Hand-over after the visit to our streaming-accessories customer

They want a live sound card: a small desktop mixer with a rechargeable battery, for people who stream from a phone or computer and have no hand free for three separate boxes. Volume is 200,000 a year.

**Use**
- Six settings are set and left: microphone, reverb, backing music, monitor, treble, bass. Two levels, recording and effects, are changed live and must read at a glance.
- Eight mode keys show whether they are on. Sixteen more keys play stored sounds. Each clicks at 1 to 3 N, within 0.5 mm.
- Charge and link state are visible.
- At least 6 mm clear between neighbouring controls.
- Music also arrives by Bluetooth from a phone 2 m away.

**Must mate with**
- At the rear: one 6.35 mm jack plug, three 3.5 mm and four micro-USB, with bodies 14, 8 and 10.5 mm wide.
- A computer's USB port: 5 V, 0.5 A at most, charging included.

**Limits**
- 175 x 130 mm on the desk, 50 mm high, key tops no higher than 40 mm.
- 400 to 550 g. Lighter cards get dragged about by their cables; heavier ones cost too much to post.
- Five hours on a charge.
- Keys get stabbed at 10 N and plugs pushed at 30 N. Controls are run into their ends at 10 N or 0.1 N·m.
- Wrists lie on the front edge for hours. No fastener may show from above, the front or the sides; users film the thing.
- Indoor desks, ordinary dust, no liquids.
- At end of life the battery must come out without prying or heat.

**Cost:** €18 ex works, packed without cables.

**Maker:** a consumer-electronics firm with moulding, die casting, presswork, machining, painting, printing and board assembly in house or nearby, and the usual catalogue suppliers of components and fasteners.

**Design reasoning**

## Thirty-two controls on one small deck

The six set-and-left settings become knobs. The two live levels become faders, because a slider's position reads at a glance and a small knob's does not. With 24 keys that makes 32 controls.

Keys stand at 16.8 x 12 mm pitch with 9 x 5 mm caps, so the tightest gap between controls is 12 − 5 = 7 mm, between key rows. The layout needs a case 155 mm wide and 114 mm deep. The faders sit in the middle, the knobs on both sides and the keys in front, where the fingers rest.

## A case heavy enough to stay put

The shell has about 49,000 mm² of wall. Everything else weighs about 140 g.

| Case | Shell | Total | Verdict |
|---|---|---|---|
| ABS, 2.5 mm | 130 g | 270 g | Under 400 g; would need ballast |
| Aluminium, 1.2 mm | 160 g | 300 g | Under 400 g |
| Cast zinc, 1.2 mm | 390 g | 530 g | Heavy enough, but casting, trimming and finishing each shell works against €18 |
| Steel, 0.8 mm cover and 1 mm base | 340 g | 480 g | Chosen |

At 200,000 a year, progressive dies make both steel pieces. The cover carries the top, front, sides and two inward flanges. The base is the floor, a low front lip and the rear wall.

The front rolls down at a 9 mm radius for the wrists. It lies between the sides with a 0.1 mm seam, which a 60 µm powder coat on each face closes. Four M3 screws rise through the floor into tapped collars in the flanges, so none shows from above. Their black heads stand in the 3 mm gap under the floor, where plain feet beside them would leave them in view at low angles. So each foot is a rubber ring round one head, 14 mm across. Its 6.8 mm hole takes the 5.6 mm head, 0.5 mm of float a side and the driver. The floor ends 4.7 mm from the screw's middle, so the hole lies 2.5 mm off centre, with 1.1 mm of rubber outside it and the broad side inward.

## The cell goes under the keys

A cell beside the board would make the case at least 132 (board) + 37 (cell) + 2 x 9.6 (flanges) = 188 mm wide, over the 175 mm limit. It goes below the board instead. Standoffs hold the board 7 mm over the floor: 0.5 mm of pad, 5 mm of cell and 1.5 mm of air.

Solder pins reach 1.6 mm below the board, so none may stand over the cell. The keys can, because their switches are surface-mounted.

The potentiometers' bushes end 17 mm above the board. The deck's top lies at 16.4 mm, so they just pass through it. With 3 mm feet the deck is 29 mm over the desk and the red key tops are at 33.2 mm.

## Keys that click and do not tip

A rubber mat is cheap, but its stroke is typically about 1 mm. Tactile switches close in 0.25 mm at 1.6 N. Their stems end 13 mm above the board, 2.6 mm below the cover.

Twenty-four loose caps would be slow to place, so eight caps share one moulded strip. Each cap sits on its own stem between two jaws 5 mm long, and the strip only keeps the caps together. An arm of 1.3 x 1.4 mm, free over 11.5 mm, adds about 3·2,300·0.30·0.25/11.5³ = 0.34 N in ABS. A press therefore takes about 2 N.

A 10 N stab goes through the switch's floor into the board. A 40 mm strip of board across the 82 mm between standoffs sags 10·82³/(48·22,000·13.7) = 0.4 mm. Of the 1.5 mm over the cell, that leaves 1.1 mm for swelling.

## Bushes that place the cover

Six 7 mm bushes stand in 7.4 mm holes and centre the cover on the board. The floor's screw holes are 4 mm, so that the cover can follow.

Key caps have 0.45 mm of play a side, 0.39 mm after the coat. Bush play (0.14 mm coated) and stem play (0.10 mm or more) can use at least 0.24 mm of it. At most 0.15 mm is left for switches soldered out of place. The holes, 9.9 x 5.9 mm, stay smaller than the 11 x 6.4 mm flanges that keep the keys in.

Knobs press onto flatted 6 mm shafts and fader caps onto 4 x 1.2 mm levers. Small crush ribs do the gripping, so the bores can be loose. A lever stops 2 mm short of its slot's ends. The dial dots and fader scales are coined 0.2 mm deep, to hold white ink over the coat.

## Sockets that take a push

Socket pitches follow the plug bodies. The tightest pair, the 6.35 mm plug beside a 3.5 mm one, has 11.7 − 7 − 4 = 0.7 mm between them.

A standoff on each side of the large jack takes its push: 15 N x 7 mm over a section modulus of 5.4 mm³ gives 20 MPa.

## Pieces and processes

| Piece | Material | Process, and what it asks |
|---|---|---|
| Cover | Steel DC01, 0.8 mm | Progressive die, edges at the front corners deburred and rounded (not drawn), powder coat with the threads masked; one thickness, 0.8 mm pinholes where the side folds end |
| Base | Steel DC01, 1 mm | Progressive die, powder coat; standoffs clinched, threads and earth points masked |
| Board | FR4, 1.6 mm | Two layers; all controls and sockets soldered to it |
| Red key strip | Translucent PC | Moulded with light guides; hollow caps, draft |
| Black key strips (2) | ABS | Moulded; gated in the rail |
| Knobs (2 large, 4 small), fader caps (2) | ABS | Moulded; cored from below |
| Window | Smoked PC | Moulded in a polished tool; flange for adhesive |
| Cell pad | Stretch-release foam tape | Die-cut, with a dry tab |
| Feet (4) | Rubber | Moulded; adhesive on the upper face |

Bought: potentiometers, sliders, switches, sockets, a 1,200 mAh protected cell with its connector, nine standoffs and the screws.

## Assembly from the floor up

1. Clinch the standoffs and coat the base, then stick down the pad and cell.
2. Lower the finished board 3 mm forward of its place, over the lip, with the cell's plug passed up through it. Slide it back so that the sockets enter the rear wall. Screw it down and plug in the cell.
3. Set the three key strips on their stems.
4. Bond the window into the cover, lower the cover and drive four screws from below.
5. Press on knobs and fader caps, and stick a foot round each case screw's head.

## Check against the brief

| Target | Verdict |
|---|---|
| 175 x 130 x 50 mm | Met: 155 x 115.7 (over the large jack's nose) x 43 mm |
| Key tops at 40 mm or less | Met: 33.2 mm |
| 400 to 550 g | About 480 g estimated; to be weighed |
| 6 mm between controls | Met: 7 mm |
| Click at 1 to 3 N within 0.5 mm | 0.25 mm, about 2 N worked out; to be tested |
| Modes, charge and link visible | Lit red keys and a lamp window; the lamps aren't in the model yet, brightness to be tested |
| Plugs and their bodies | Met: 0.7 mm at the tightest pair |
| 5 V, 0.5 A | 0.25 A charge + 0.22 A circuit = 0.47 A; to be tested |
| Five hours | 1.2 Ah x 3.7 V / 0.8 W = 5.5 h when new, on an estimated draw; to be tested. A cell aged by a tenth gives 5 h; if older ones must last too, which the customer has to say, it must be larger |
| Bluetooth at 2 m | To be tested |
| 10 N on keys | Board clears the cell; switches to be tested |
| 30 N on plugs | 20 MPa in the large jack's standoffs; clinches in the 1 mm floor and the sockets' solder joints to be tested |
| 10 N, 0.1 N·m at end stops | Bought parts' stops to be tested |
| Rounded front, no fastener in sight | Fasteners met: feet as high as the gap ring the screw heads under the floor. The front has its 9 mm radius, but the cut edges at its corners are to be checked; the feet's hold so near the floor's edge is to be tested |
| Cell out without prying | Pull tab, reached after stripping the card; release to be tested |
| Ordinary dust | Not shown: the fader slots are open |
| €18 | Not costed; folded steel, a single board and keys in strips serve it, but quotes are needed before tooling |

Weak spots still open:
- The steel case shuts in the radio. The signal must leave by the 152 mm rear seam, which is longer than half a wavelength (61 mm), and by the other openings. The antenna isn't in the model yet; if it falls short of 2 m, it needs a window of its own.
- Reaching the cell means pulling eight grips and taking out 13 screws. The grips have yet to prove that they come off by hand; if they don't, their crush ribs must grip less.
- The case-screw collars have only 0.4 mm of wall. Their stripping torque must be measured before release; if it is too low, the walls must grow.
- The fader slots are open to dust. The sliders need a dust run, and the slots a shield if they suffer.
- A wedge of 0.4 x 2.5 mm stays open at each front corner, beside the pinhole. Wrists can rub on the cut steel there, so its edges are deburred and rounded before coating. First samples must be checked for sharpness before release.
- Key play has room for switches 0.15 mm out of place and no more. Before release first samples must show that no cap rubs.

design.py (build123d, millimetres) builds the pieces and their assembly, and ends with product, the parts list, where each made piece names the folder of its shop programs. Its other words: bodies: what moves as one, the first standing still; joins: how the copies of a body hold; joints: a tree, each at 0 in the pose drawn; holds_by: the pair that keeps a setting, or hand, or load; stops: copies that meet at the end of a range; followers: pushed along until they touch; cables: drawn only; order: each copy with the way it comes from, and how far; show: about six seconds of the product at work; limbs: a latch, tab or flap that bends as part of its piece; yearly: how many are made in a year; spec: the ratings, loads, sizes and flows of such a product.

FILE: design.py
"""Live-streaming sound card: a folded steel case round one board, with 6 knobs, 2 faders and 24 keys."""
from math import atan, degrees, radians, tan

from build123d import *


UP = (Align.CENTER, Align.CENTER, Align.MIN)
DOWN = (Align.CENTER, Align.CENTER, Align.MAX)
GAP, SEAM = 0.5, 0.3  # round the rear wall; behind the front, which can spring
DRAFT, SEAT_DRAFT, ROOT_R = 1.5, 0.6, 0.4  # of the mouldings

# Cover
WIDTH, DEPTH, HEIGHT = 155, 114, 25
COVER_T, COVER_BEND = 0.8, 0.4  # sheet and inside radius
FOLD = COVER_BEND + COVER_T
FRONT_R, CORNER_SEAM = 9, 0.1  # the rounded front lies between the sides, which follow its curve; the powder coat closes the seams
FRONT_W = WIDTH - 2 * (COVER_T + CORNER_SEAM)
BROW_Y = -DEPTH / 2 + FRONT_R  # where the top starts to round
RELIEF_D = 0.8  # pinhole at the end of each side fold
FLANGE_W, FLANGE_SHORT = 9.6, 2  # inward flanges, which stop short of the front and the rear wall
THREAD, COLLAR_H = 3, 1  # M3 collars, drawn up from the flanges and tapped in the die
CASE_SCREWS = [(x, y) for x in (-71.5, 71.5) for y in (-42, 42)]

# Base
BASE_T, BASE_BEND = 1, 0.8
BASE_W = WIDTH - 2 * (COVER_T + GAP)
BASE_FRONT = -DEPTH / 2 + COVER_T + SEAM
WALL_H = BASE_T + HEIGHT - COVER_T - GAP
LIP_W, LIP_H, LIP_BACK = 132, 7, 2.5
SCREW_HOLE, STANDOFF_D, STANDOFF_H = 4, 4.2, 8  # the screws' holes are wide, so that the cover can follow the board
STANDOFFS = [(-62, -49), (0, -49), (62, -49), (-41, -6), (41, -6), (-62, 50), (-40.5, 39.6), (0, 41), (30.5, 40)]
FOOT_D, FOOT_H, FOOT_HOLE, FOOT_IN = 14, 3, 6.8, 2.5  # rings that hide the case screws' heads; the floor's edge is near, so they lie inward of their holes

# Board
BOARD_W, BOARD_T, BOARD_R = 132, 1.6, 2
BOARD_FRONT, BOARD_REAR = -53, DEPTH / 2 - BASE_T - 0.3
BOARD_HOLE = 3.2
LEAD_X, LEAD_Y, LEAD_HOLE = 50.4, -35, (7, 10)  # the cell's plug and leads come up through it, between two columns of keys

# Heights over the desk
FLOOR_Z = FOOT_H + BASE_T
TOP_Z = FLOOR_Z + HEIGHT
BOARD_Z = FOOT_H + STANDOFF_H + BOARD_T

# Knobs, each with its place and its setting, clockwise from straight back
LARGE_D, LARGE_H, LARGE_WALL, LARGE_RING = 25, 13, 1.7, 14.7
SMALL_D, SMALL_H, SMALL_WALL, SMALL_RING = 12.6, 11, 1, 8
LARGE_X, LARGE_Y, SMALL_OUT, SMALL_IN, SMALL_Y = 41.2, 31.3, 55.6, 26.7, 5.5
LARGE_KNOBS = {"mic": (-LARGE_X, LARGE_Y, 40), "reverb": (LARGE_X, LARGE_Y, -135)}
SMALL_KNOBS = {"music": (-SMALL_OUT, SMALL_Y, 140), "monitor": (-SMALL_IN, SMALL_Y, -135),
               "treble": (SMALL_IN, SMALL_Y, 95), "bass": (SMALL_OUT, SMALL_Y, 0)}
KNOBS = LARGE_KNOBS | SMALL_KNOBS
KNOB_Z, KNOB_EDGE = TOP_Z + 1, 0.3
SPUN_STEP, SPUN_DEEP = 0.7, 0.04
POINTER_W, POINTER_L, POINTER_DEEP = 0.9, 4, 0.4
HUB_WALL, LARGE_HUB_WALL, RIB_T, RIB_H = 1.2, 1.5, 1, 2.5
BORE_PLAY, GRIP, CRUSH_W, CRUSH_L = 0.1, 0.1, 0.5, 3  # a side: only sharp ribs grip a shaft or lever
SHAFT_HOLE = 7.4  # the 7 mm bushes stand in these holes, and so place the cover on the board
DOTS, DOT_STEP, DOT_D, MARK_DEEP = 13, 23, 1, 0.2  # knobs and faders are read by these marks: coined, to hold white ink wiped in over the coat

# Faders, each with its place across the case and its setting from the middle
FADER_X, FADER_Y = 8.4, 19.4
FADERS = {"record": (-FADER_X, 6), "effects": (FADER_X, -8)}
SLOT_W, SLOT_L = 2.3, 28
SCALE_X, TICKS, TICK_STEP, TICK_L, LINE_W = 4.8, 9, 2.7, 1.4, 0.4
SCALE_L = (TICKS - 1) * TICK_STEP + LINE_W
CAP_W, CAP_L, CAP_H, CAP_Z, CAP_WALL = 8.5, 16.2, 7.3, TOP_Z + 1, 1.2
DISH_R, DISH_LOW, HORN_R = 10.5, 5.3, 0.9
GROOVES, GROOVE_STEP, GROOVE_R, GROOVE_DEEP = 7, 10, 0.7, 0.22

# Keys
KEY_PITCH, ROW_PITCH, RED_Y = 16.8, 12, -16.5
KEY_XS = [(k - 3.5) * KEY_PITCH for k in range(8)]
ROW_YS = [RED_Y - k * ROW_PITCH for k in range(3)]
KEYS = [(x, y) for y in ROW_YS for x in KEY_XS]
KEY_W, KEY_D, KEY_R, KEY_LEAD = 9, 5, 0.5, 0.3
KEY_PLAY, KEY_HOLE_R = 0.45, 0.4  # the play has room for switches soldered 0.15 out of place
RED_PROUD, BLACK_PROUD = 4.2, 3.4
# Key strip under the cover. Each cap sits on its switch's stem, between two jaws; the rail and the arms only keep the caps together
STRIP_T, KEY_WALL, KEY_FLANGE, STRIP_GAP = 1.4, 1.2, (11, 6.4), 0.5
SEAT_W, JAW_D, JAW_L, JAW_PLAY = 1.4, 6.2, 5, 0.1
ARM_Y, ARM_W, SPUR_W, RAIL_Y, RAIL_W, RAIL_H = 4.85, 1.3, 1.6, -5.05, 1.7, 3
LEG_XS, LEG_Y, LEG_D, PEG_D, PEG_HOLE = [k * KEY_PITCH for k in (-2, 2)], -4.5, 2.6, 1.4, 1.8
GUIDE_X, GUIDE = 4.4, (2, 2.6)  # a red key's light guide

# Window
WINDOW_L, WINDOW_W, WINDOW_Y, WINDOW_PROUD, WINDOW_PLAY = 38.5, 8, -4.8, 0.3, 0.25
WINDOW_LIP, WINDOW_T = 1.7, 1.1  # the flange ends short of the red keys' arms
LAMP_XS, PIPE_ROOT, PIPE_FOOT, PIPE_OVER = [(k - 2.5) * WINDOW_L / 7 for k in range(6)], 1.7, 1.4, 1.6

# Bought parts. Their pins are (x, y, hole in the board), and are drawn as plain bars
PIN_L = 3.2
POT_BODY, BUSH_D, BUSH_TOP, POT_TURN = (9.5, 10.6, 10), 7, 17, 300  # 9 mm potentiometer
SHAFT_D, SHAFT_FLAT, SHAFT_TOP, FLAT_L = 6, 4.5, 25, 7  # 6 mm D shaft
POT_PINS = [(-2.5, -7.5, 1.1), (0, -7.5, 1.1), (2.5, -7.5, 1.1), (-4.8, 0, 2.2), (4.8, 0, 2.2)]
SLIDER_BODY, TRAVEL, CARRIAGE_L = (9, 35, 6.5), 20, 8  # 20 mm slide potentiometer, pattern PTA2043
LEVER_T, LEVER_W, LEVER_TOP = 1.2, 4, SLIDER_BODY[2] + 15  # 4 x 1.2 x 15 lever
SLIDER_PINS = [(-1.75, -16.5, 1.2), (1.75, -16.5, 1.2), (-1.75, 16.5, 1.2),
               *[(x, end * y, 1.7) for x, y in ((-4.2, 11.4), (4.2, 12.6)) for end in (-1, 1)]]
SWITCH_W, SWITCH_H, BUTTON_D, BUTTON_TOP, CLICK = 6, 3.5, 3.5, 13, 0.25  # 6 x 6 tactile switch
STRIP_Z = BOARD_Z + BUTTON_TOP + STRIP_T
SHOULDER = TOP_Z - COVER_T - STRIP_GAP - STRIP_Z
BIG_JACK = dict(body=(12, 28, 12), nose=(10, 3), bore=6.45,  # for a 6.35 mm plug: sleeve, ring and tip, each with two legs
                pins=[(x, y, 1.6) for y in (-5, -16, -24) for x in (-3.5, 3.5)], pegs=[(0, -3, 1.9), (0, -20, 1.9)])
SMALL_JACK = dict(body=(6.1, 12.1, 5), nose=(5, 2), bore=3.6,  # for a 3.5 mm four-pole plug, pattern PJ-320A: ring 2, ring 1, tip, sleeve
                  pins=[(2.3, -3.2, 1.6), (2.3, -6.2, 1.6), (2.3, -10.2, 1.6), (-2.3, -11.3, 1.6)], pegs=[(0, -1.6, 1.2), (0, -8.6, 1.2)])
PEG_L, PEG_PLAY = 1, 0.05
USB_BODY, USB_MOUTH, USB_OUT = (7.5, 5.6, 2.5), (6.9, 1.85), 1  # for a micro-USB B plug
USB_PINS = [(x, y, 1) for x in (-3.3, 3.3) for y in (-1.6, -4.1)]
BIG_JACK_X, SMALL_JACK_XS, USB_XS, JACK_PLAY, USB_PLAY = -52.7, (-41, -31, -21), (-9, 3, 15, 27), 0.3, 0.5
JACKS = [(BIG_JACK_X, BIG_JACK), *[(x, SMALL_JACK) for x in SMALL_JACK_XS]]
PLUG_AT, PLUG_BODY, PLUG_PINS = (LEAD_X, -24), (8, 4.5, 7), [(x, 0, 0.8) for x in (-2, 0, 2)]  # 2 mm pitch
CELL_L, CELL_W, CELL_T, CELL_GUARD, CELL_Y = 61, 37, 5, 4, -27
PAD_L, PAD_W, PAD_T, PAD_R, PAD_TAB = 64, 39, 0.5, 2, (20, 20)  # stretch-release tape: a pull on its dry tab frees the cell
SCREW_L, HEAD_D, HEAD_H = 5, 5.6, 2.4

# Every leaded part on the board: its place and its pins
LEADED = [*[((x, y), POT_PINS) for x, y, _ in KNOBS.values()],
          *[((x, FADER_Y), SLIDER_PINS) for x, _ in FADERS.values()],
          *[((x, BOARD_REAR), jack["pins"]) for x, jack in JACKS],
          *[((x, BOARD_REAR), USB_PINS) for x in USB_XS],
          (PLUG_AT, PLUG_PINS)]
PEGS = [*[(x, y + LEG_Y, PEG_HOLE) for y in ROW_YS for x in LEG_XS],
        *[(x + u, BOARD_REAR + v, d) for x, jack in JACKS for u, v, d in jack["pegs"]]]

# Openings in the rear wall: x, height over the base's underside, size
PORT_Z = BOARD_Z - FOOT_H
JACK_PORTS = [(x, PORT_Z + jack["body"][2] / 2, jack["nose"][0] + 2 * JACK_PLAY) for x, jack in JACKS]
SLOT_PORTS = [(x, PORT_Z + USB_BODY[2] / 2, USB_BODY[0] + 2 * USB_PLAY, USB_BODY[2] + 2 * USB_PLAY) for x in USB_XS]
PORT_R = 0.6

# The dials round the knobs, and the scales beside the faders
DIAL_DOTS = [tuple(Vector(x, y) + Vector(0, ring).rotate(Axis.Z, (k - DOTS // 2) * DOT_STEP))[:2]
             for knobs, ring in ((LARGE_KNOBS, LARGE_RING), (SMALL_KNOBS, SMALL_RING))
             for x, y, _ in knobs.values() for k in range(DOTS)]
SCALES = [(x + side * SCALE_X, side) for x, _ in FADERS.values() for side in (-1, 1)]


def make_cover():
    top = Plane.XY.offset(HEIGHT)
    with BuildPart() as cover:
        with BuildSketch(Plane.XZ.offset(-DEPTH / 2)):  # top, sides and flanges
            with Locations((0, HEIGHT / 2)):
                RectangleRounded(WIDTH, HEIGHT, FOLD)
                RectangleRounded(WIDTH - 2 * COVER_T, HEIGHT - 2 * COVER_T, COVER_BEND, mode=Mode.SUBTRACT)
            Rectangle(WIDTH - 2 * FLANGE_W, 2 * FOLD, mode=Mode.SUBTRACT)
        extrude(amount=DEPTH)
        with BuildSketch(Plane.YZ) as side:  # outline of the sides
            Rectangle(DEPTH, HEIGHT, align=(Align.CENTER, Align.MIN))
            fillet(side.vertices().sort_by_distance((-DEPTH / 2, HEIGHT))[0], FRONT_R)
            with Locations((BROW_Y, HEIGHT)):  # from the fold's foot the edge runs level to the curve: room for a punch
                Rectangle(FRONT_R, FOLD, align=Align.MAX, mode=Mode.SUBTRACT)
            with Locations((BASE_FRONT, 0), (DEPTH / 2 - FLANGE_SHORT + FRONT_R, 0)):  # the lower fold ends with its flange
                Rectangle(FRONT_R, FOLD, align=(Align.MAX, Align.MIN), mode=Mode.SUBTRACT)
        extrude(amount=WIDTH, both=True, mode=Mode.INTERSECT)
        with BuildSketch(Plane.YZ) as front:
            Polygon((-DEPTH / 2, 0), (COVER_T - DEPTH / 2, 0), (COVER_T - DEPTH / 2, HEIGHT - COVER_T),
                    (BROW_Y, HEIGHT - COVER_T), (BROW_Y, HEIGHT), (-DEPTH / 2, HEIGHT), align=None)
            outer, inner = front.vertices().sort_by_distance((-DEPTH / 2, HEIGHT))[:2]
            fillet(inner, FRONT_R - COVER_T)
            fillet(front.vertices().sort_by_distance(outer)[0], FRONT_R)
        extrude(amount=FRONT_W / 2, both=True)
        with BuildSketch(top):  # reliefs
            with Locations((0, BROW_Y - RELIEF_D / 2)), GridLocations(FRONT_W, 0, 2, 1):
                Circle(RELIEF_D / 2)
        extrude(amount=-FOLD, mode=Mode.SUBTRACT)
        with Locations(*CASE_SCREWS):
            Cylinder((THREAD + COVER_T) / 2, COVER_T + COLLAR_H, align=UP)
            Cylinder(THREAD / 2, COVER_T + COLLAR_H, align=UP, mode=Mode.SUBTRACT)
        with BuildSketch(top):
            with Locations(*KEYS):
                RectangleRounded(KEY_W + 2 * KEY_PLAY, KEY_D + 2 * KEY_PLAY, KEY_HOLE_R)
            with Locations(*[(x, y) for x, y, _ in KNOBS.values()]):
                Circle(SHAFT_HOLE / 2)
            with Locations(*[(x, FADER_Y) for x, _ in FADERS.values()]):
                RectangleRounded(SLOT_W, SLOT_L, COVER_T / 2)
            with Locations((0, WINDOW_Y)):
                SlotOverall(WINDOW_L, WINDOW_W)
        extrude(amount=-COVER_T, mode=Mode.SUBTRACT)
        with BuildSketch(top):  # dials and scales
            with Locations(*DIAL_DOTS):
                Circle(DOT_D / 2)
            for x, side in SCALES:
                with Locations((x - side * (TICK_L - LINE_W) / 2, FADER_Y)):
                    Rectangle(LINE_W, SCALE_L)
                with Locations((x, FADER_Y)), GridLocations(0, TICK_STEP, 1, TICKS):
                    Rectangle(TICK_L, LINE_W)
        extrude(amount=-MARK_DEEP, mode=Mode.SUBTRACT)
    return cover.part


def make_base():
    with BuildPart() as base:
        with BuildSketch(Plane.YZ):  # front lip, floor and rear wall
            with Locations(((BASE_FRONT + DEPTH / 2) / 2, WALL_H)):
                RectangleRounded(DEPTH / 2 - BASE_FRONT, 2 * WALL_H, BASE_BEND + BASE_T)
                RectangleRounded(DEPTH / 2 - BASE_FRONT - 2 * BASE_T, 2 * (WALL_H - BASE_T), BASE_BEND, mode=Mode.SUBTRACT)
            with Locations((0, WALL_H), (-DEPTH / 2, LIP_H)):
                Rectangle(1.5 * DEPTH, 2 * WALL_H, align=(Align.CENTER, Align.MIN), mode=Mode.SUBTRACT)
        extrude(amount=BASE_W / 2, both=True)
        with Locations(*[(side * BASE_W / 2, BASE_FRONT, 0) for side in (-1, 1)]):  # the lip lies between the cover's flanges
            Box(BASE_W - LIP_W, 2 * LIP_BACK, LIP_H, align=UP, mode=Mode.SUBTRACT)
        with BuildSketch():
            with Locations(*CASE_SCREWS):
                Circle(SCREW_HOLE / 2)
            with Locations(*STANDOFFS):
                Circle(STANDOFF_D / 2)
        extrude(amount=BASE_T, mode=Mode.SUBTRACT)
        with BuildSketch(Plane.XZ.offset(-DEPTH / 2)):
            for x, z, d in JACK_PORTS:
                with Locations((x, z)):
                    Circle(d / 2)
            for x, z, wide, high in SLOT_PORTS:
                with Locations((x, z)):
                    RectangleRounded(wide, high, PORT_R)
        extrude(amount=BASE_T, mode=Mode.SUBTRACT)
    return base.part


def board_outline():
    with BuildSketch() as outline:
        with Locations((0, (BOARD_FRONT + BOARD_REAR) / 2)):
            RectangleRounded(BOARD_W, BOARD_REAR - BOARD_FRONT, BOARD_R)
        with Locations((LEAD_X, LEAD_Y)):
            RectangleRounded(*LEAD_HOLE, BOARD_R, mode=Mode.SUBTRACT)
    return outline.sketch


def make_board():
    holes = [*[(x, y, BOARD_HOLE) for x, y in STANDOFFS], *PEGS,
             *[(x + u, y + v, d) for (x, y), pins in LEADED for u, v, d in pins]]
    with BuildPart() as board:
        with BuildSketch():
            add(board_outline())
            for d in {d for _, _, d in holes}:
                with Locations(*[(x, y) for x, y, size in holes if size == d]):
                    Circle(d / 2, mode=Mode.SUBTRACT)
        extrude(amount=BOARD_T)
    return board.part


def d_section(more):
    """The 6 mm D shaft's section, grown all round; the flat lies opposite the pointer."""
    with BuildSketch() as section:
        Circle(SHAFT_D / 2 + more)
        with Locations((0, SHAFT_D / 2 - SHAFT_FLAT - more)):
            Rectangle(2 * SHAFT_D, SHAFT_D, align=(Align.CENTER, Align.MAX), mode=Mode.SUBTRACT)
    return section.sketch


def knob(d, high, wall, hub_wall, ribs):
    shoulder = BOARD_Z + SHAFT_TOP - FLAT_L - KNOB_Z  # the hub seats where the shaft's flat ends
    inside, lean = high - wall - POINTER_DEEP / 2, tan(radians(DRAFT))
    ceiling, hub = Plane.XY.offset(inside), inside - shoulder
    with BuildPart() as part:
        Cone(d / 2, d / 2 - high * lean, high, align=UP)
        chamfer(part.edges().sort_by(Axis.Z)[-1], KNOB_EDGE)
        Cone(d / 2 - wall, d / 2 - wall - inside * lean, inside, align=UP, mode=Mode.SUBTRACT)
        with BuildSketch(ceiling):
            add(d_section(hub_wall))
        extrude(amount=hub, dir=(0, 0, -1), taper=SEAT_DRAFT)
        fillet(part.edges().filter_by_position(Axis.Z, inside - ROOT_R, inside + ROOT_R), ROOT_R)
        if ribs:
            with BuildSketch(ceiling):
                with PolarLocations(d / 4, ribs, start_angle=90):
                    Rectangle(d / 2 - 1.5 * wall, RIB_T)
            extrude(amount=-RIB_H)
        with BuildSketch(ceiling):
            add(d_section(BORE_PLAY / 2))  # the draft opens it to the full play
        extrude(amount=hub, dir=(0, 0, -1), taper=-SEAT_DRAFT, mode=Mode.SUBTRACT)
        with BuildSketch(ceiling):  # crush ribs: one on the flat, two opposite
            for angle, radius in ((270, SHAFT_FLAT - SHAFT_D / 2), (30, SHAFT_D / 2), (150, SHAFT_D / 2)):
                with PolarLocations(radius - GRIP + CRUSH_W, 1, angle):
                    RegularPolygon(CRUSH_W, 4)
        extrude(amount=FLAT_L - CRUSH_L - hub)
        with BuildSketch(Plane.XZ):  # spun top
            with Locations(*[(k * SPUN_STEP, high) for k in range(1, int((d / 2 - 2 * KNOB_EDGE) / SPUN_STEP))]):
                Polygon((-SPUN_STEP / 4, 0), (0, -SPUN_DEEP), (SPUN_STEP / 4, 0), align=None)
        revolve(axis=Axis.Z, mode=Mode.SUBTRACT)
        with Locations((0, d / 2, high)):
            Box(POINTER_W, 2 * POINTER_L, 2 * POINTER_DEEP, mode=Mode.SUBTRACT)
    return part.part


def make_large_knob():
    return knob(LARGE_D, LARGE_H, LARGE_WALL, LARGE_HUB_WALL, ribs=3)


def make_small_knob():
    return knob(SMALL_D, SMALL_H, SMALL_WALL, HUB_WALL, ribs=0)


def make_fader_cap():
    dish, socket = DISH_LOW + DISH_R, BOARD_Z + LEVER_TOP - CAP_Z
    with BuildPart() as cap:
        with BuildSketch(Plane.YZ) as profile:
            Trapezoid(CAP_L, CAP_H, 87, align=(Align.CENTER, Align.MIN))
            with Locations((0, dish)):
                Circle(DISH_R, mode=Mode.SUBTRACT)
            fillet(profile.vertices().group_by(Axis.Y)[-1], HORN_R)
            with Locations((0, dish)), PolarLocations(DISH_R + GROOVE_DEEP - GROOVE_R, GROOVES,
                                                      270 - GROOVES // 2 * GROOVE_STEP, GROOVES * GROOVE_STEP):
                Circle(GROOVE_R, mode=Mode.SUBTRACT)
        extrude(amount=CAP_W, both=True)
        with BuildSketch():
            Rectangle(CAP_W, 2 * CAP_L)
        extrude(amount=CAP_H, taper=DRAFT, mode=Mode.INTERSECT)
        with BuildPart(mode=Mode.SUBTRACT):  # cored from below, round the lever's socket
            with BuildSketch():
                RectangleRounded(CAP_W - 2 * CAP_WALL, CAP_L - 2.4 * CAP_WALL, 0.6)
            extrude(amount=CAP_H, taper=DRAFT)
            with Locations((0, 0, dish)):
                Cylinder(DISH_R + CAP_WALL + GROOVE_DEEP, CAP_W, rotation=(0, 90, 0), mode=Mode.SUBTRACT)
            with BuildSketch():
                Rectangle(LEVER_T + 2 * HUB_WALL, LEVER_W + 2 * HUB_WALL)
            extrude(amount=CAP_H, taper=-1, mode=Mode.SUBTRACT)
        Box(LEVER_T + 2 * BORE_PLAY, LEVER_W + 2 * BORE_PLAY, socket, align=UP, mode=Mode.SUBTRACT)
        with BuildSketch(Plane.XY.offset(socket)):  # crush ribs
            with GridLocations(LEVER_T + 2 * (CRUSH_W - GRIP), 0.6 * LEVER_W, 2, 2):
                RegularPolygon(CRUSH_W, 4)
        extrude(amount=-CRUSH_L)
    return cap.part

def key_cap(proud, lit):
    """One key. Its flange lies on the stem's top, and a shoulder keeps it under the cover."""
    high, seat = TOP_Z + proud - STRIP_Z, Plane.XY.offset(-STRIP_T)
    with BuildPart() as key:
        with BuildSketch(seat):
            RectangleRounded(*KEY_FLANGE, ROOT_R)
        extrude(amount=STRIP_T + SHOULDER)
        with BuildSketch(Plane.XY.offset(SHOULDER)):
            RectangleRounded(KEY_W, KEY_D, KEY_R)
        extrude(amount=high - SHOULDER, taper=DRAFT)
        chamfer(key.edges().group_by(Axis.Z)[-1], KEY_LEAD)
        with BuildSketch(seat):  # jaws
            Circle(JAW_D / 2)
            Circle(BUTTON_D / 2 + JAW_PLAY, mode=Mode.SUBTRACT)
            Rectangle(JAW_D, KEY_D - 2 * KEY_WALL, mode=Mode.SUBTRACT)
        extrude(amount=JAW_L, dir=(0, 0, -1), taper=1)
        with BuildSketch(seat):  # cored on both sides of the rib that bears on the stem
            with GridLocations(KEY_W / 2 - KEY_WALL + SEAT_W / 2, 0, 2, 1):
                Rectangle(KEY_W / 2 - KEY_WALL - SEAT_W / 2, KEY_D - 2 * KEY_WALL)
        extrude(amount=STRIP_T + high - KEY_WALL, taper=1, mode=Mode.SUBTRACT)
        if lit:  # a light guide, from the cap's end wall down to its lamp
            with BuildSketch(seat), Locations((GUIDE_X, 0)):
                Rectangle(*GUIDE)
            extrude(amount=BUTTON_TOP - PIPE_OVER, dir=(0, 0, -1), taper=1)
    return key.part

def key_strip(key):
    """From the rail a spur passes each key's inner end, and an arm runs behind it to its outer corner."""
    right, leg = [(x, 0) for x in KEY_XS if x > 0], STRIP_Z - BOARD_Z
    start, reach, rail_l = -(KEY_PITCH + SPUR_W) / 2, KEY_FLANGE[0] / 2, (len(KEY_XS) - 2) * KEY_PITCH + SPUR_W
    with BuildPart() as strip:
        with BuildSketch() as carrier:
            with Locations(*right):
                Rectangle(*KEY_FLANGE)
                with Locations((start, ARM_Y + ARM_W / 2)):
                    Rectangle(SPUR_W, ARM_Y - RAIL_Y, align=(Align.MIN, Align.MAX))
                    Rectangle(reach - start, ARM_W, align=(Align.MIN, Align.MAX))
                with Locations((reach, 0)):
                    Rectangle(SPUR_W, ARM_Y, align=(Align.MAX, Align.MIN))
            mirror(about=Plane.YZ)
            with Locations((0, RAIL_Y)):
                Rectangle(rail_l, RAIL_W)
            fillet(carrier.vertices(), ROOT_R)
            with Locations(*[(x, 0) for x in KEY_XS]):
                Rectangle(KEY_W, KEY_D, mode=Mode.SUBTRACT)
        extrude(amount=-STRIP_T)
        with BuildSketch(), Locations((0, RAIL_Y)):
            RectangleRounded(rail_l, RAIL_W, ROOT_R)
        extrude(amount=-RAIL_H)
        with Locations(*[(x, LEG_Y) for x in LEG_XS]):  # legs carry the rail, with play at the peg and under the cover
            Cone(LEG_D / 2 - 0.2, LEG_D / 2, leg, align=DOWN)
            Cylinder(PEG_D / 2, leg + BOARD_T, align=DOWN)
            Cylinder(SPUR_W / 2, SHOULDER, align=UP)
        for x in KEY_XS:
            with Locations(Location((x, 0), 0 if x > 0 else 180)):
                add(key)
    return strip.part


def make_red_keys():
    return key_strip(key_cap(RED_PROUD, lit=True))


def make_black_keys():
    return key_strip(key_cap(BLACK_PROUD, lit=False))


def make_window():
    with BuildPart() as window:
        with BuildSketch():
            SlotOverall(WINDOW_L - 2 * WINDOW_PLAY, WINDOW_W - 2 * WINDOW_PLAY)
        extrude(amount=COVER_T + WINDOW_PROUD)
        fillet(window.edges().group_by(Axis.Z)[-1], WINDOW_PROUD)
        with BuildSketch():
            SlotOverall(WINDOW_L + 2 * WINDOW_LIP, WINDOW_W + 2 * WINDOW_LIP)
            SlotOverall(WINDOW_L - 3 * WINDOW_T, WINDOW_W - 3 * WINDOW_T, mode=Mode.SUBTRACT)
        extrude(amount=-WINDOW_T)
        with Locations(*[(x, 0) for x in LAMP_XS]):  # light pipes, down to the lamps on the board
            Cone(PIPE_FOOT / 2, PIPE_ROOT / 2, TOP_Z - COVER_T - BOARD_Z - PIPE_OVER, align=DOWN)
    return window.part


def make_cell_pad():
    with BuildPart() as pad:
        with BuildSketch() as outline:
            Rectangle(PAD_L, PAD_W)
            with Locations((-PAD_L / 2, 0)):
                Rectangle(*PAD_TAB, align=(Align.MAX, Align.CENTER))
            fillet(outline.vertices(), PAD_R)
        extrude(amount=PAD_T)
    return pad.part


def leads(pins, above=1):
    """Solder pins that reach down through the board."""
    with BuildPart() as part:
        for x, y, hole in pins:
            with Locations((x, y, above)):
                Box(0.4 * hole, 0.7 * hole, above + PIN_L, align=DOWN)
    return part.part


def make_pot():
    with BuildPart() as pot:
        with Locations((0, -0.3)):
            Box(*POT_BODY, align=UP)
        with Locations((0, -6, 4)):  # the track's board, with the pins riveted on
            Box(POT_BODY[0] - 1, 4, 1.6, align=UP)
        add(leads(POT_PINS, above=5))
        Cylinder(BUSH_D / 2, BUSH_TOP, align=UP)
        with Locations((0, 0, POT_BODY[2] - 2)):
            Cylinder(SHAFT_D / 2 + 0.06, BUSH_TOP, align=UP, mode=Mode.SUBTRACT)
    return pot.part


def make_pot_shaft():
    with BuildPart() as shaft:
        with Locations((0, 0, SHAFT_TOP - FLAT_L)):
            Cylinder(SHAFT_D / 2, SHAFT_TOP - FLAT_L - POT_BODY[2] + 1.9, align=DOWN)
        with BuildSketch(Plane.XY.offset(SHAFT_TOP)):
            add(d_section(0))
        extrude(amount=-FLAT_L)
        chamfer(shaft.edges().group_by(Axis.Z)[-1], 0.4)
    return shaft.part


def make_slider():
    with BuildPart() as slider:
        Box(*SLIDER_BODY, align=UP)
        add(leads(SLIDER_PINS))
        with Locations((0, 0, 3)):  # the carriage's room, whose ends stop it, and the lever's slot
            Box(7, TRAVEL + CARRIAGE_L, 2.6, align=UP, mode=Mode.SUBTRACT)
            Box(LEVER_T + 0.6, TRAVEL + LEVER_W + 1, SLIDER_BODY[2], align=UP, mode=Mode.SUBTRACT)
    return slider.part


def make_slider_lever():
    with BuildPart() as lever:
        with Locations((0, 0, 3.05)):
            Box(6.9, CARRIAGE_L, 2.5, align=UP)
        with Locations((0, 0, LEVER_TOP)):
            Box(LEVER_T, LEVER_W, LEVER_TOP - 4, align=DOWN)
        chamfer(lever.edges().group_by(Axis.Z)[-1], 0.3)
    return lever.part


def make_switch():
    with BuildPart() as switch:
        Box(SWITCH_W, SWITCH_W, SWITCH_H, align=UP)
        with GridLocations(4.5, 0, 2, 1):  # terminals
            Box(0.7, 9, 0.3, align=UP)
        with Locations((0, 0, SWITCH_H - 1 - CLICK)):
            Cylinder(BUTTON_D / 2 + 0.05, SWITCH_H, align=UP, mode=Mode.SUBTRACT)
    return switch.part


def make_switch_button():
    with BuildPart() as button:
        with Locations((0, 0, BUTTON_TOP)):
            Cylinder(BUTTON_D / 2, BUTTON_TOP - SWITCH_H + 1, align=DOWN)
    return button.part


def jack(body, nose, bore, pins, pegs):
    with BuildPart() as socket:
        Box(*body, align=(Align.CENTER, Align.MAX, Align.MIN))
        add(leads(pins, above=0.5))
        for x, y, hole in pegs:
            with Locations((x, y)):
                Cylinder(hole / 2 - PEG_PLAY, PEG_L, align=DOWN)
        with Locations(Location((0, nose[1], body[2] / 2), (90, 0, 0))):
            Cylinder(nose[0] / 2, nose[1], align=UP)
            Cylinder(bore / 2, nose[1] + body[1], align=UP, mode=Mode.SUBTRACT)
    return socket.part


def make_usb_socket():
    with BuildPart() as socket:
        with Locations((0, USB_OUT)):
            Box(*USB_BODY, align=(Align.CENTER, Align.MAX, Align.MIN))
        add(leads(USB_PINS, above=0.2))
        with BuildSketch(Plane.XZ.offset(-USB_OUT)) as mouth:
            with Locations((0, USB_BODY[2] / 2)):
                Rectangle(*USB_MOUTH)
                chamfer(mouth.vertices().group_by(Axis.Y)[0], 0.7)
                Rectangle(5, 0.6, align=(Align.CENTER, Align.MIN), mode=Mode.SUBTRACT)  # the tongue
        extrude(amount=3.5, mode=Mode.SUBTRACT)
    return socket.part


def make_cell_plug():
    with BuildPart() as plug:
        Box(*PLUG_BODY, align=UP)
        add(leads(PLUG_PINS))
    return plug.part


def make_cell():
    with BuildPart() as cell:
        Box(CELL_L - CELL_GUARD, CELL_W, CELL_T, align=UP)
        fillet(cell.edges().filter_by(Axis.X), 0.3 * CELL_T)
        with Locations(((CELL_L - CELL_GUARD) / 2, 0, CELL_T / 2)):  # protection board under its tape
            Box(2 * CELL_GUARD, CELL_W - 1.5, 3.6)
    return cell.part


def make_standoff():
    with BuildPart() as standoff:
        Cylinder(STANDOFF_D / 2, STANDOFF_H, align=UP)
        Hole(THREAD / 2)
    return standoff.part


def make_screw():
    with BuildPart() as screw:
        Cylinder(HEAD_D / 2, HEAD_H, align=UP)
        fillet(screw.edges().sort_by(Axis.Z)[-1], 1.3)
        Cylinder(THREAD / 2, SCREW_L, align=DOWN)
        with Locations((0, 0, HEAD_H)), PolarLocations(0, 2, angular_range=180):  # cross recess
            Box(3, 0.7, 2.8, mode=Mode.SUBTRACT)
    return screw.part


def make_foot():
    with BuildPart() as foot:
        with Locations((-FOOT_IN, 0)):
            Cone(FOOT_D / 2 - 0.1, FOOT_D / 2, FOOT_H, align=DOWN)
        Cylinder(FOOT_HOLE / 2, FOOT_H, align=DOWN, mode=Mode.SUBTRACT)
    return foot.part


if __name__ == "__main__":
    large_knob, small_knob, fader_cap, black_keys = make_large_knob(), make_small_knob(), make_fader_cap(), make_black_keys()
    pot, pot_shaft, slider, slider_lever = make_pot(), make_pot_shaft(), make_slider(), make_slider_lever()
    switch, switch_button, small_jack, usb_socket = make_switch(), make_switch_button(), jack(**SMALL_JACK), make_usb_socket()
    standoff, screw, foot = make_standoff(), make_screw(), make_foot()
    assembly = Compound(children=[
        Location((0, 0, FOOT_H)) * make_base(),  # Base-1
        Location((0, 0, FLOOR_Z)) * make_cover(),  # Cover-1
        Location((0, WINDOW_Y, TOP_Z - COVER_T)) * make_window(),  # Window-1
        Location((0, 0, BOARD_Z - BOARD_T)) * make_board(),  # Board-1
        Location((0, RED_Y, STRIP_Z)) * make_red_keys(),  # Red keys-1
        *[Location((0, y, STRIP_Z)) * black_keys for y in ROW_YS[1:]],  # Black keys
        *[Location((x, y, KNOB_Z), -a) * large_knob for x, y, a in LARGE_KNOBS.values()],  # Large knob
        *[Location((x, y, KNOB_Z), -a) * small_knob for x, y, a in SMALL_KNOBS.values()],  # Small knob
        *[Location((x, FADER_Y + at, CAP_Z)) * fader_cap for x, at in FADERS.values()],  # Fader cap
        *[Location((x, y, BOARD_Z)) * pot for x, y, _ in KNOBS.values()],  # Potentiometer
        *[Location((x, y, BOARD_Z), -a) * pot_shaft for x, y, a in KNOBS.values()],  # Potentiometer shaft
        *[Location((x, FADER_Y, BOARD_Z)) * slider for x, _ in FADERS.values()],  # Slide potentiometer
        *[Location((x, FADER_Y + at, BOARD_Z)) * slider_lever for x, at in FADERS.values()],  # Slide lever
        *[Location((x, y, BOARD_Z)) * switch for x, y in KEYS],  # Switch
        *[Location((x, y, BOARD_Z)) * switch_button for x, y in KEYS],  # Switch button
        Location((BIG_JACK_X, BOARD_REAR, BOARD_Z)) * jack(**BIG_JACK),  # Large jack-1
        *[Location((x, BOARD_REAR, BOARD_Z)) * small_jack for x in SMALL_JACK_XS],  # Small jack
        *[Location((x, BOARD_REAR, BOARD_Z)) * usb_socket for x in USB_XS],  # USB socket
        Location((*PLUG_AT, BOARD_Z)) * make_cell_plug(),  # Cell connector-1
        Location((CELL_GUARD / 2, CELL_Y, FLOOR_Z)) * make_cell_pad(),  # Cell pad-1
        Location((0, CELL_Y, FLOOR_Z + PAD_T)) * make_cell(),  # Cell-1
        *[Location((x, y, FOOT_H)) * standoff for x, y in STANDOFFS],  # Standoff
        *[Location((x, y, BOARD_Z)) * screw for x, y in STANDOFFS],  # Board screw
        *[Location((x, y, FOOT_H), (180, 0, 0)) * screw for x, y in CASE_SCREWS],  # Case screw
        *[Location((x, y, FOOT_H), 0 if x > 0 else 180) * foot for x, y in CASE_SCREWS],  # Foot
    ])


def copies(piece, count):
    return [f"{piece}-{k + 1}" for k in range(count)]


def bought(name, finish, material, grams):
    return {"bought": name, "finish": finish, "material": material, "grams": grams}


def cell_lead(finish, x):
    """One lead from the cell, up through the board and down into its plug."""
    return {"d": 1.2, "finish": finish, "through": [
        ["frame", [(CELL_L + CELL_GUARD) / 2, LEAD_Y - x, FLOOR_Z + PAD_T + CELL_T / 2], [1, 0, 0]],
        ["frame", [LEAD_X + x, LEAD_Y - x, BOARD_Z - BOARD_T], [0, 0, 1]],
        ["frame", [LEAD_X + x, (LEAD_Y + PLUG_AT[1]) / 2 + 2, BOARD_Z + PLUG_BODY[2] + 3], [0, 1, 0]],
        ["frame", [LEAD_X + x, PLUG_AT[1], BOARD_Z + PLUG_BODY[2]], [0, 0, -1]]]}


def key_limb(n, x, y, strip):
    """A key slides straight down with its stem, while its spur and arm bend and twist."""
    out = 1 if x > 0 else -1
    low, high = sorted((x - out * (ARM_ROOT - ROOT_R), x + out * (KEY_FLANGE[0] / 2 + ROOT_R)))
    return {"name": f"key {n}", "of": strip, "at": [x - out * ARM_ROOT, y + ARM_Y, STRIP_Z - STRIP_T / 2], "axis": [0, out, 0],
            "box": [[low, RAIL_Y + RAIL_W, -HEIGHT], [high, ARM_Y + ARM_W, HEIGHT]], "range": [0, KEY_TILT]}


ABOVE, BELOW = [0, 0, 1], [0, 0, -1]
POT = "PCB potentiometer 9 mm, 10k linear, 0.05 W, plain bush 7 long, D shaft 15"
SLIDER = "slide potentiometer 20 mm, mono, 10k linear, 0.1 W, steel lever 15, board mount"
SWITCH = "tactile switch 6 x 6 x 13, surface mount, 1.6 N"
ARM_ROOT = (KEY_PITCH - SPUR_W) / 2  # from a key's middle
KEY_TILT = round(degrees(atan(CLICK / (ARM_ROOT + SEAT_W))), 2)
knobs = copies("Large knob", len(LARGE_KNOBS)) + copies("Small knob", len(SMALL_KNOBS))
pots, shafts = copies("Potentiometer", len(KNOBS)), copies("Potentiometer shaft", len(KNOBS))
caps, sliders, levers = (copies(piece, len(FADERS)) for piece in ("Fader cap", "Slide potentiometer", "Slide lever"))
switches, buttons = copies("Switch", len(KEYS)), copies("Switch button", len(KEYS))
strips = ["Red keys-1", "Black keys-1", "Black keys-2"]
sockets = ["Large jack-1", *copies("Small jack", len(SMALL_JACK_XS)), *copies("USB socket", len(USB_XS)), "Cell connector-1"]
standoffs, feet = copies("Standoff", len(STANDOFFS)), copies("Foot", len(CASE_SCREWS))
keys = [(k + 1, x, y, strips[ROW_YS.index(y)]) for k, (x, y) in enumerate(KEYS)]

product = {
    "name": "Live-streaming sound card",
    "yearly": 200000,
    "pieces": {
        "Cover": {"folder": "cover", "material": "steel DC01", "finish": "#1e1f20 paint"},
        "Base": {"folder": "base", "material": "steel DC01", "finish": "#1e1f20 paint"},
        "Window": {"folder": "window", "material": "PC", "finish": "#45423a clear plastic"},
        "Board": {"folder": "board", "material": "FR4", "finish": "black plastic"},
        "Red keys": {"folder": "red_keys", "material": "PC", "finish": "#6e0e1a plastic"},  # translucent, lit from below
        "Black keys": {"folder": "black_keys", "material": "ABS", "finish": "black plastic"},
        "Large knob": {"folder": "large_knob", "material": "ABS", "finish": "black plastic"},
        "Small knob": {"folder": "small_knob", "material": "ABS", "finish": "black plastic"},
        "Fader cap": {"folder": "fader_cap", "material": "ABS", "finish": "black plastic"},
        "Cell pad": {"folder": "cell_pad", "material": "foam", "finish": "white plastic"},
        "Potentiometer": bought(POT, "black plastic", "pa6, steel bracket", 2.5),
        "Potentiometer shaft": bought(POT, "aluminium", "aluminium", 1.1),
        "Slide potentiometer": bought(SLIDER, "blackened steel", "steel", 3.2),
        "Slide lever": bought(SLIDER, "zinc steel", "steel", 0.9),
        "Switch": bought(SWITCH, "black plastic", "pa6", 0.25),
        "Switch button": bought(SWITCH, "grey plastic", "pom", 0.13),
        "Large jack": bought("slim audio jack socket for boards 6.35 mm, stereo", "black plastic", "pa6", 4),
        "Small jack": bought("headset socket 3.5 mm, 4 contacts, through-hole", "black plastic", "pa6", 0.36),
        "USB socket": bought("micro-USB B socket for boards, 5 V 1.8 A", "nickel", "stainless steel", 0.25),
        # The header is soldered; its plug belongs to the cell's leads and goes in after the board. They are one piece here
        "Cell connector": bought("3-way header with plug, 2 mm pitch, 2 A", "white plastic", "pa6", 0.3),
        "Cell": bought("lithium polymer pouch cell 503759, 3.7 V, 1200 mAh, with protection, thermistor and 50 mm leads",
                       "silver foil", "foil pouch, lithium polymer", 22),
        "Standoff": {"bought": "STANDOFF M3x8"},
        "Board screw": {"bought": "ISO7045 M3x5", "finish": "blackened steel"},
        "Case screw": {"bought": "ISO7045 M3x5", "finish": "blackened steel"},
        "Foot": {"folder": "foot", "material": "rubber", "finish": "black plastic"},
    },
    "bodies": {"frame": ["Base-1"],
               **{name: list(pair) for name, pair in zip([*KNOBS, *FADERS], zip(knobs + caps, shafts + levers))},
               **{f"button {n}": [buttons[n - 1]] for n, *_ in keys}},
    "joins": [*[[standoff, "Base-1", "press"] for standoff in standoffs],  # clinched; their flush heads are not drawn
              *[[part, "Board-1", "solder"] for part in pots + sliders + switches + sockets],
              *[[grip, stem, "press"] for grip, stem in zip(knobs + caps, shafts + levers)],
              *[[foot, "Base-1", "glue"] for foot in feet],  # self-adhesive, as the cell's pad is on both faces
              ["Cell pad-1", "Base-1", "glue"], ["Cell-1", "Cell pad-1", "glue"], ["Window-1", "Cover-1", "glue"]],
    # A potentiometer keeps its setting by its own grease and wiper spring, and has its own end stops
    "joints": [*[{"name": name, "type": "hinge", "on": "frame", "moves": name, "at": [x, y, BOARD_Z + POT_BODY[2]], "axis": BELOW,
                  "range": [-POT_TURN / 2 - a, POT_TURN / 2 - a], "holds_by": [shafts[k], pots[k]]}
                 for k, (name, (x, y, a)) in enumerate(KNOBS.items())],
               *[{"name": name, "type": "slide", "on": "frame", "moves": name, "at": [x, FADER_Y + at, BOARD_Z + SLIDER_BODY[2]],
                  "axis": [0, 1, 0], "range": [-TRAVEL / 2 - at, TRAVEL / 2 - at], "holds_by": [levers[k], sliders[k]]}
                 for k, (name, (x, at)) in enumerate(FADERS.items())],
               *[{"name": f"switch {n}", "type": "slide", "on": "frame", "moves": f"button {n}", "at": [x, y, BOARD_Z + BUTTON_TOP],
                  "axis": BELOW, "range": [0, CLICK]} for n, x, y, _ in keys]],
    # The switch's floor ends a key's stroke.
    "limbs": [key_limb(*key) for key in keys],
    "followers": [{"joint": f"switch {n}", "between": [buttons[n - 1], f"key {n}"], "toward": -1} for n, *_ in keys],
    "stops": [{"joint": name, "at": end * TRAVEL / 2 - at, "between": [levers[k], sliders[k]]}
              for k, (name, (_, at)) in enumerate(FADERS.items()) for end in (-1, 1)],
    "cables": [cell_lead(f"{colour} plastic", x) for colour, (x, _, _) in zip(("red", "white", "black"), PLUG_PINS)],
    "order": [{"put": ["Base-1"]},
              {"put": standoffs, "from": BELOW, "travel": 15},
              {"put": ["Cell pad-1"], "from": ABOVE, "travel": 30},
              {"put": ["Cell-1"], "from": ABOVE, "travel": 30},
              {"group": "board", "steps": [{"put": ["Board-1"]},
                                           *[{"put": parts, "from": ABOVE, "travel": 30}
                                             for parts in (switches + buttons, sockets, pots + shafts, sliders + levers)]]},
              {"put": ["@board"], "path": [[0, -3, 0], [0, 0, 35]]},
              {"put": copies("Board screw", len(STANDOFFS)), "from": ABOVE, "travel": 35},
              {"put": strips, "from": ABOVE, "travel": 35},
              {"group": "cover", "steps": [{"put": ["Cover-1"]}, {"put": ["Window-1"], "from": BELOW, "travel": 30}]},
              {"put": ["@cover"], "from": ABOVE, "travel": 45},
              {"put": copies("Case screw", len(CASE_SCREWS)), "from": BELOW, "travel": 10},
              {"put": knobs + caps, "from": ABOVE, "travel": 15},
              {"put": feet, "from": BELOW, "travel": 5}],
    "show": [{"move": {"key 8": KEY_TILT}, "seconds": 0.5},
             {"light": True, "move": {"key 8": 0}, "seconds": 0.5},
             {"move": {"mic": -130, "reverb": 200, "music": -160, "monitor": 180}, "seconds": 1.5},
             {"move": {"record": -14, "effects": 16, "treble": -120, "bass": 90}, "seconds": 1.5},
             {"move": {"key 2": KEY_TILT}, "seconds": 0.4},
             {"move": {"key 2": 0, "key 18": KEY_TILT}, "seconds": 0.4},
             {"move": {"key 18": 0, "record": 0, "effects": 0}, "seconds": 1.2}],
    "spec": {"size": [WIDTH, None, None], "volts": 5, "watts": 0.8, "run_hours": 5},  # on the cell; from USB it takes 0.47 A while charging
}
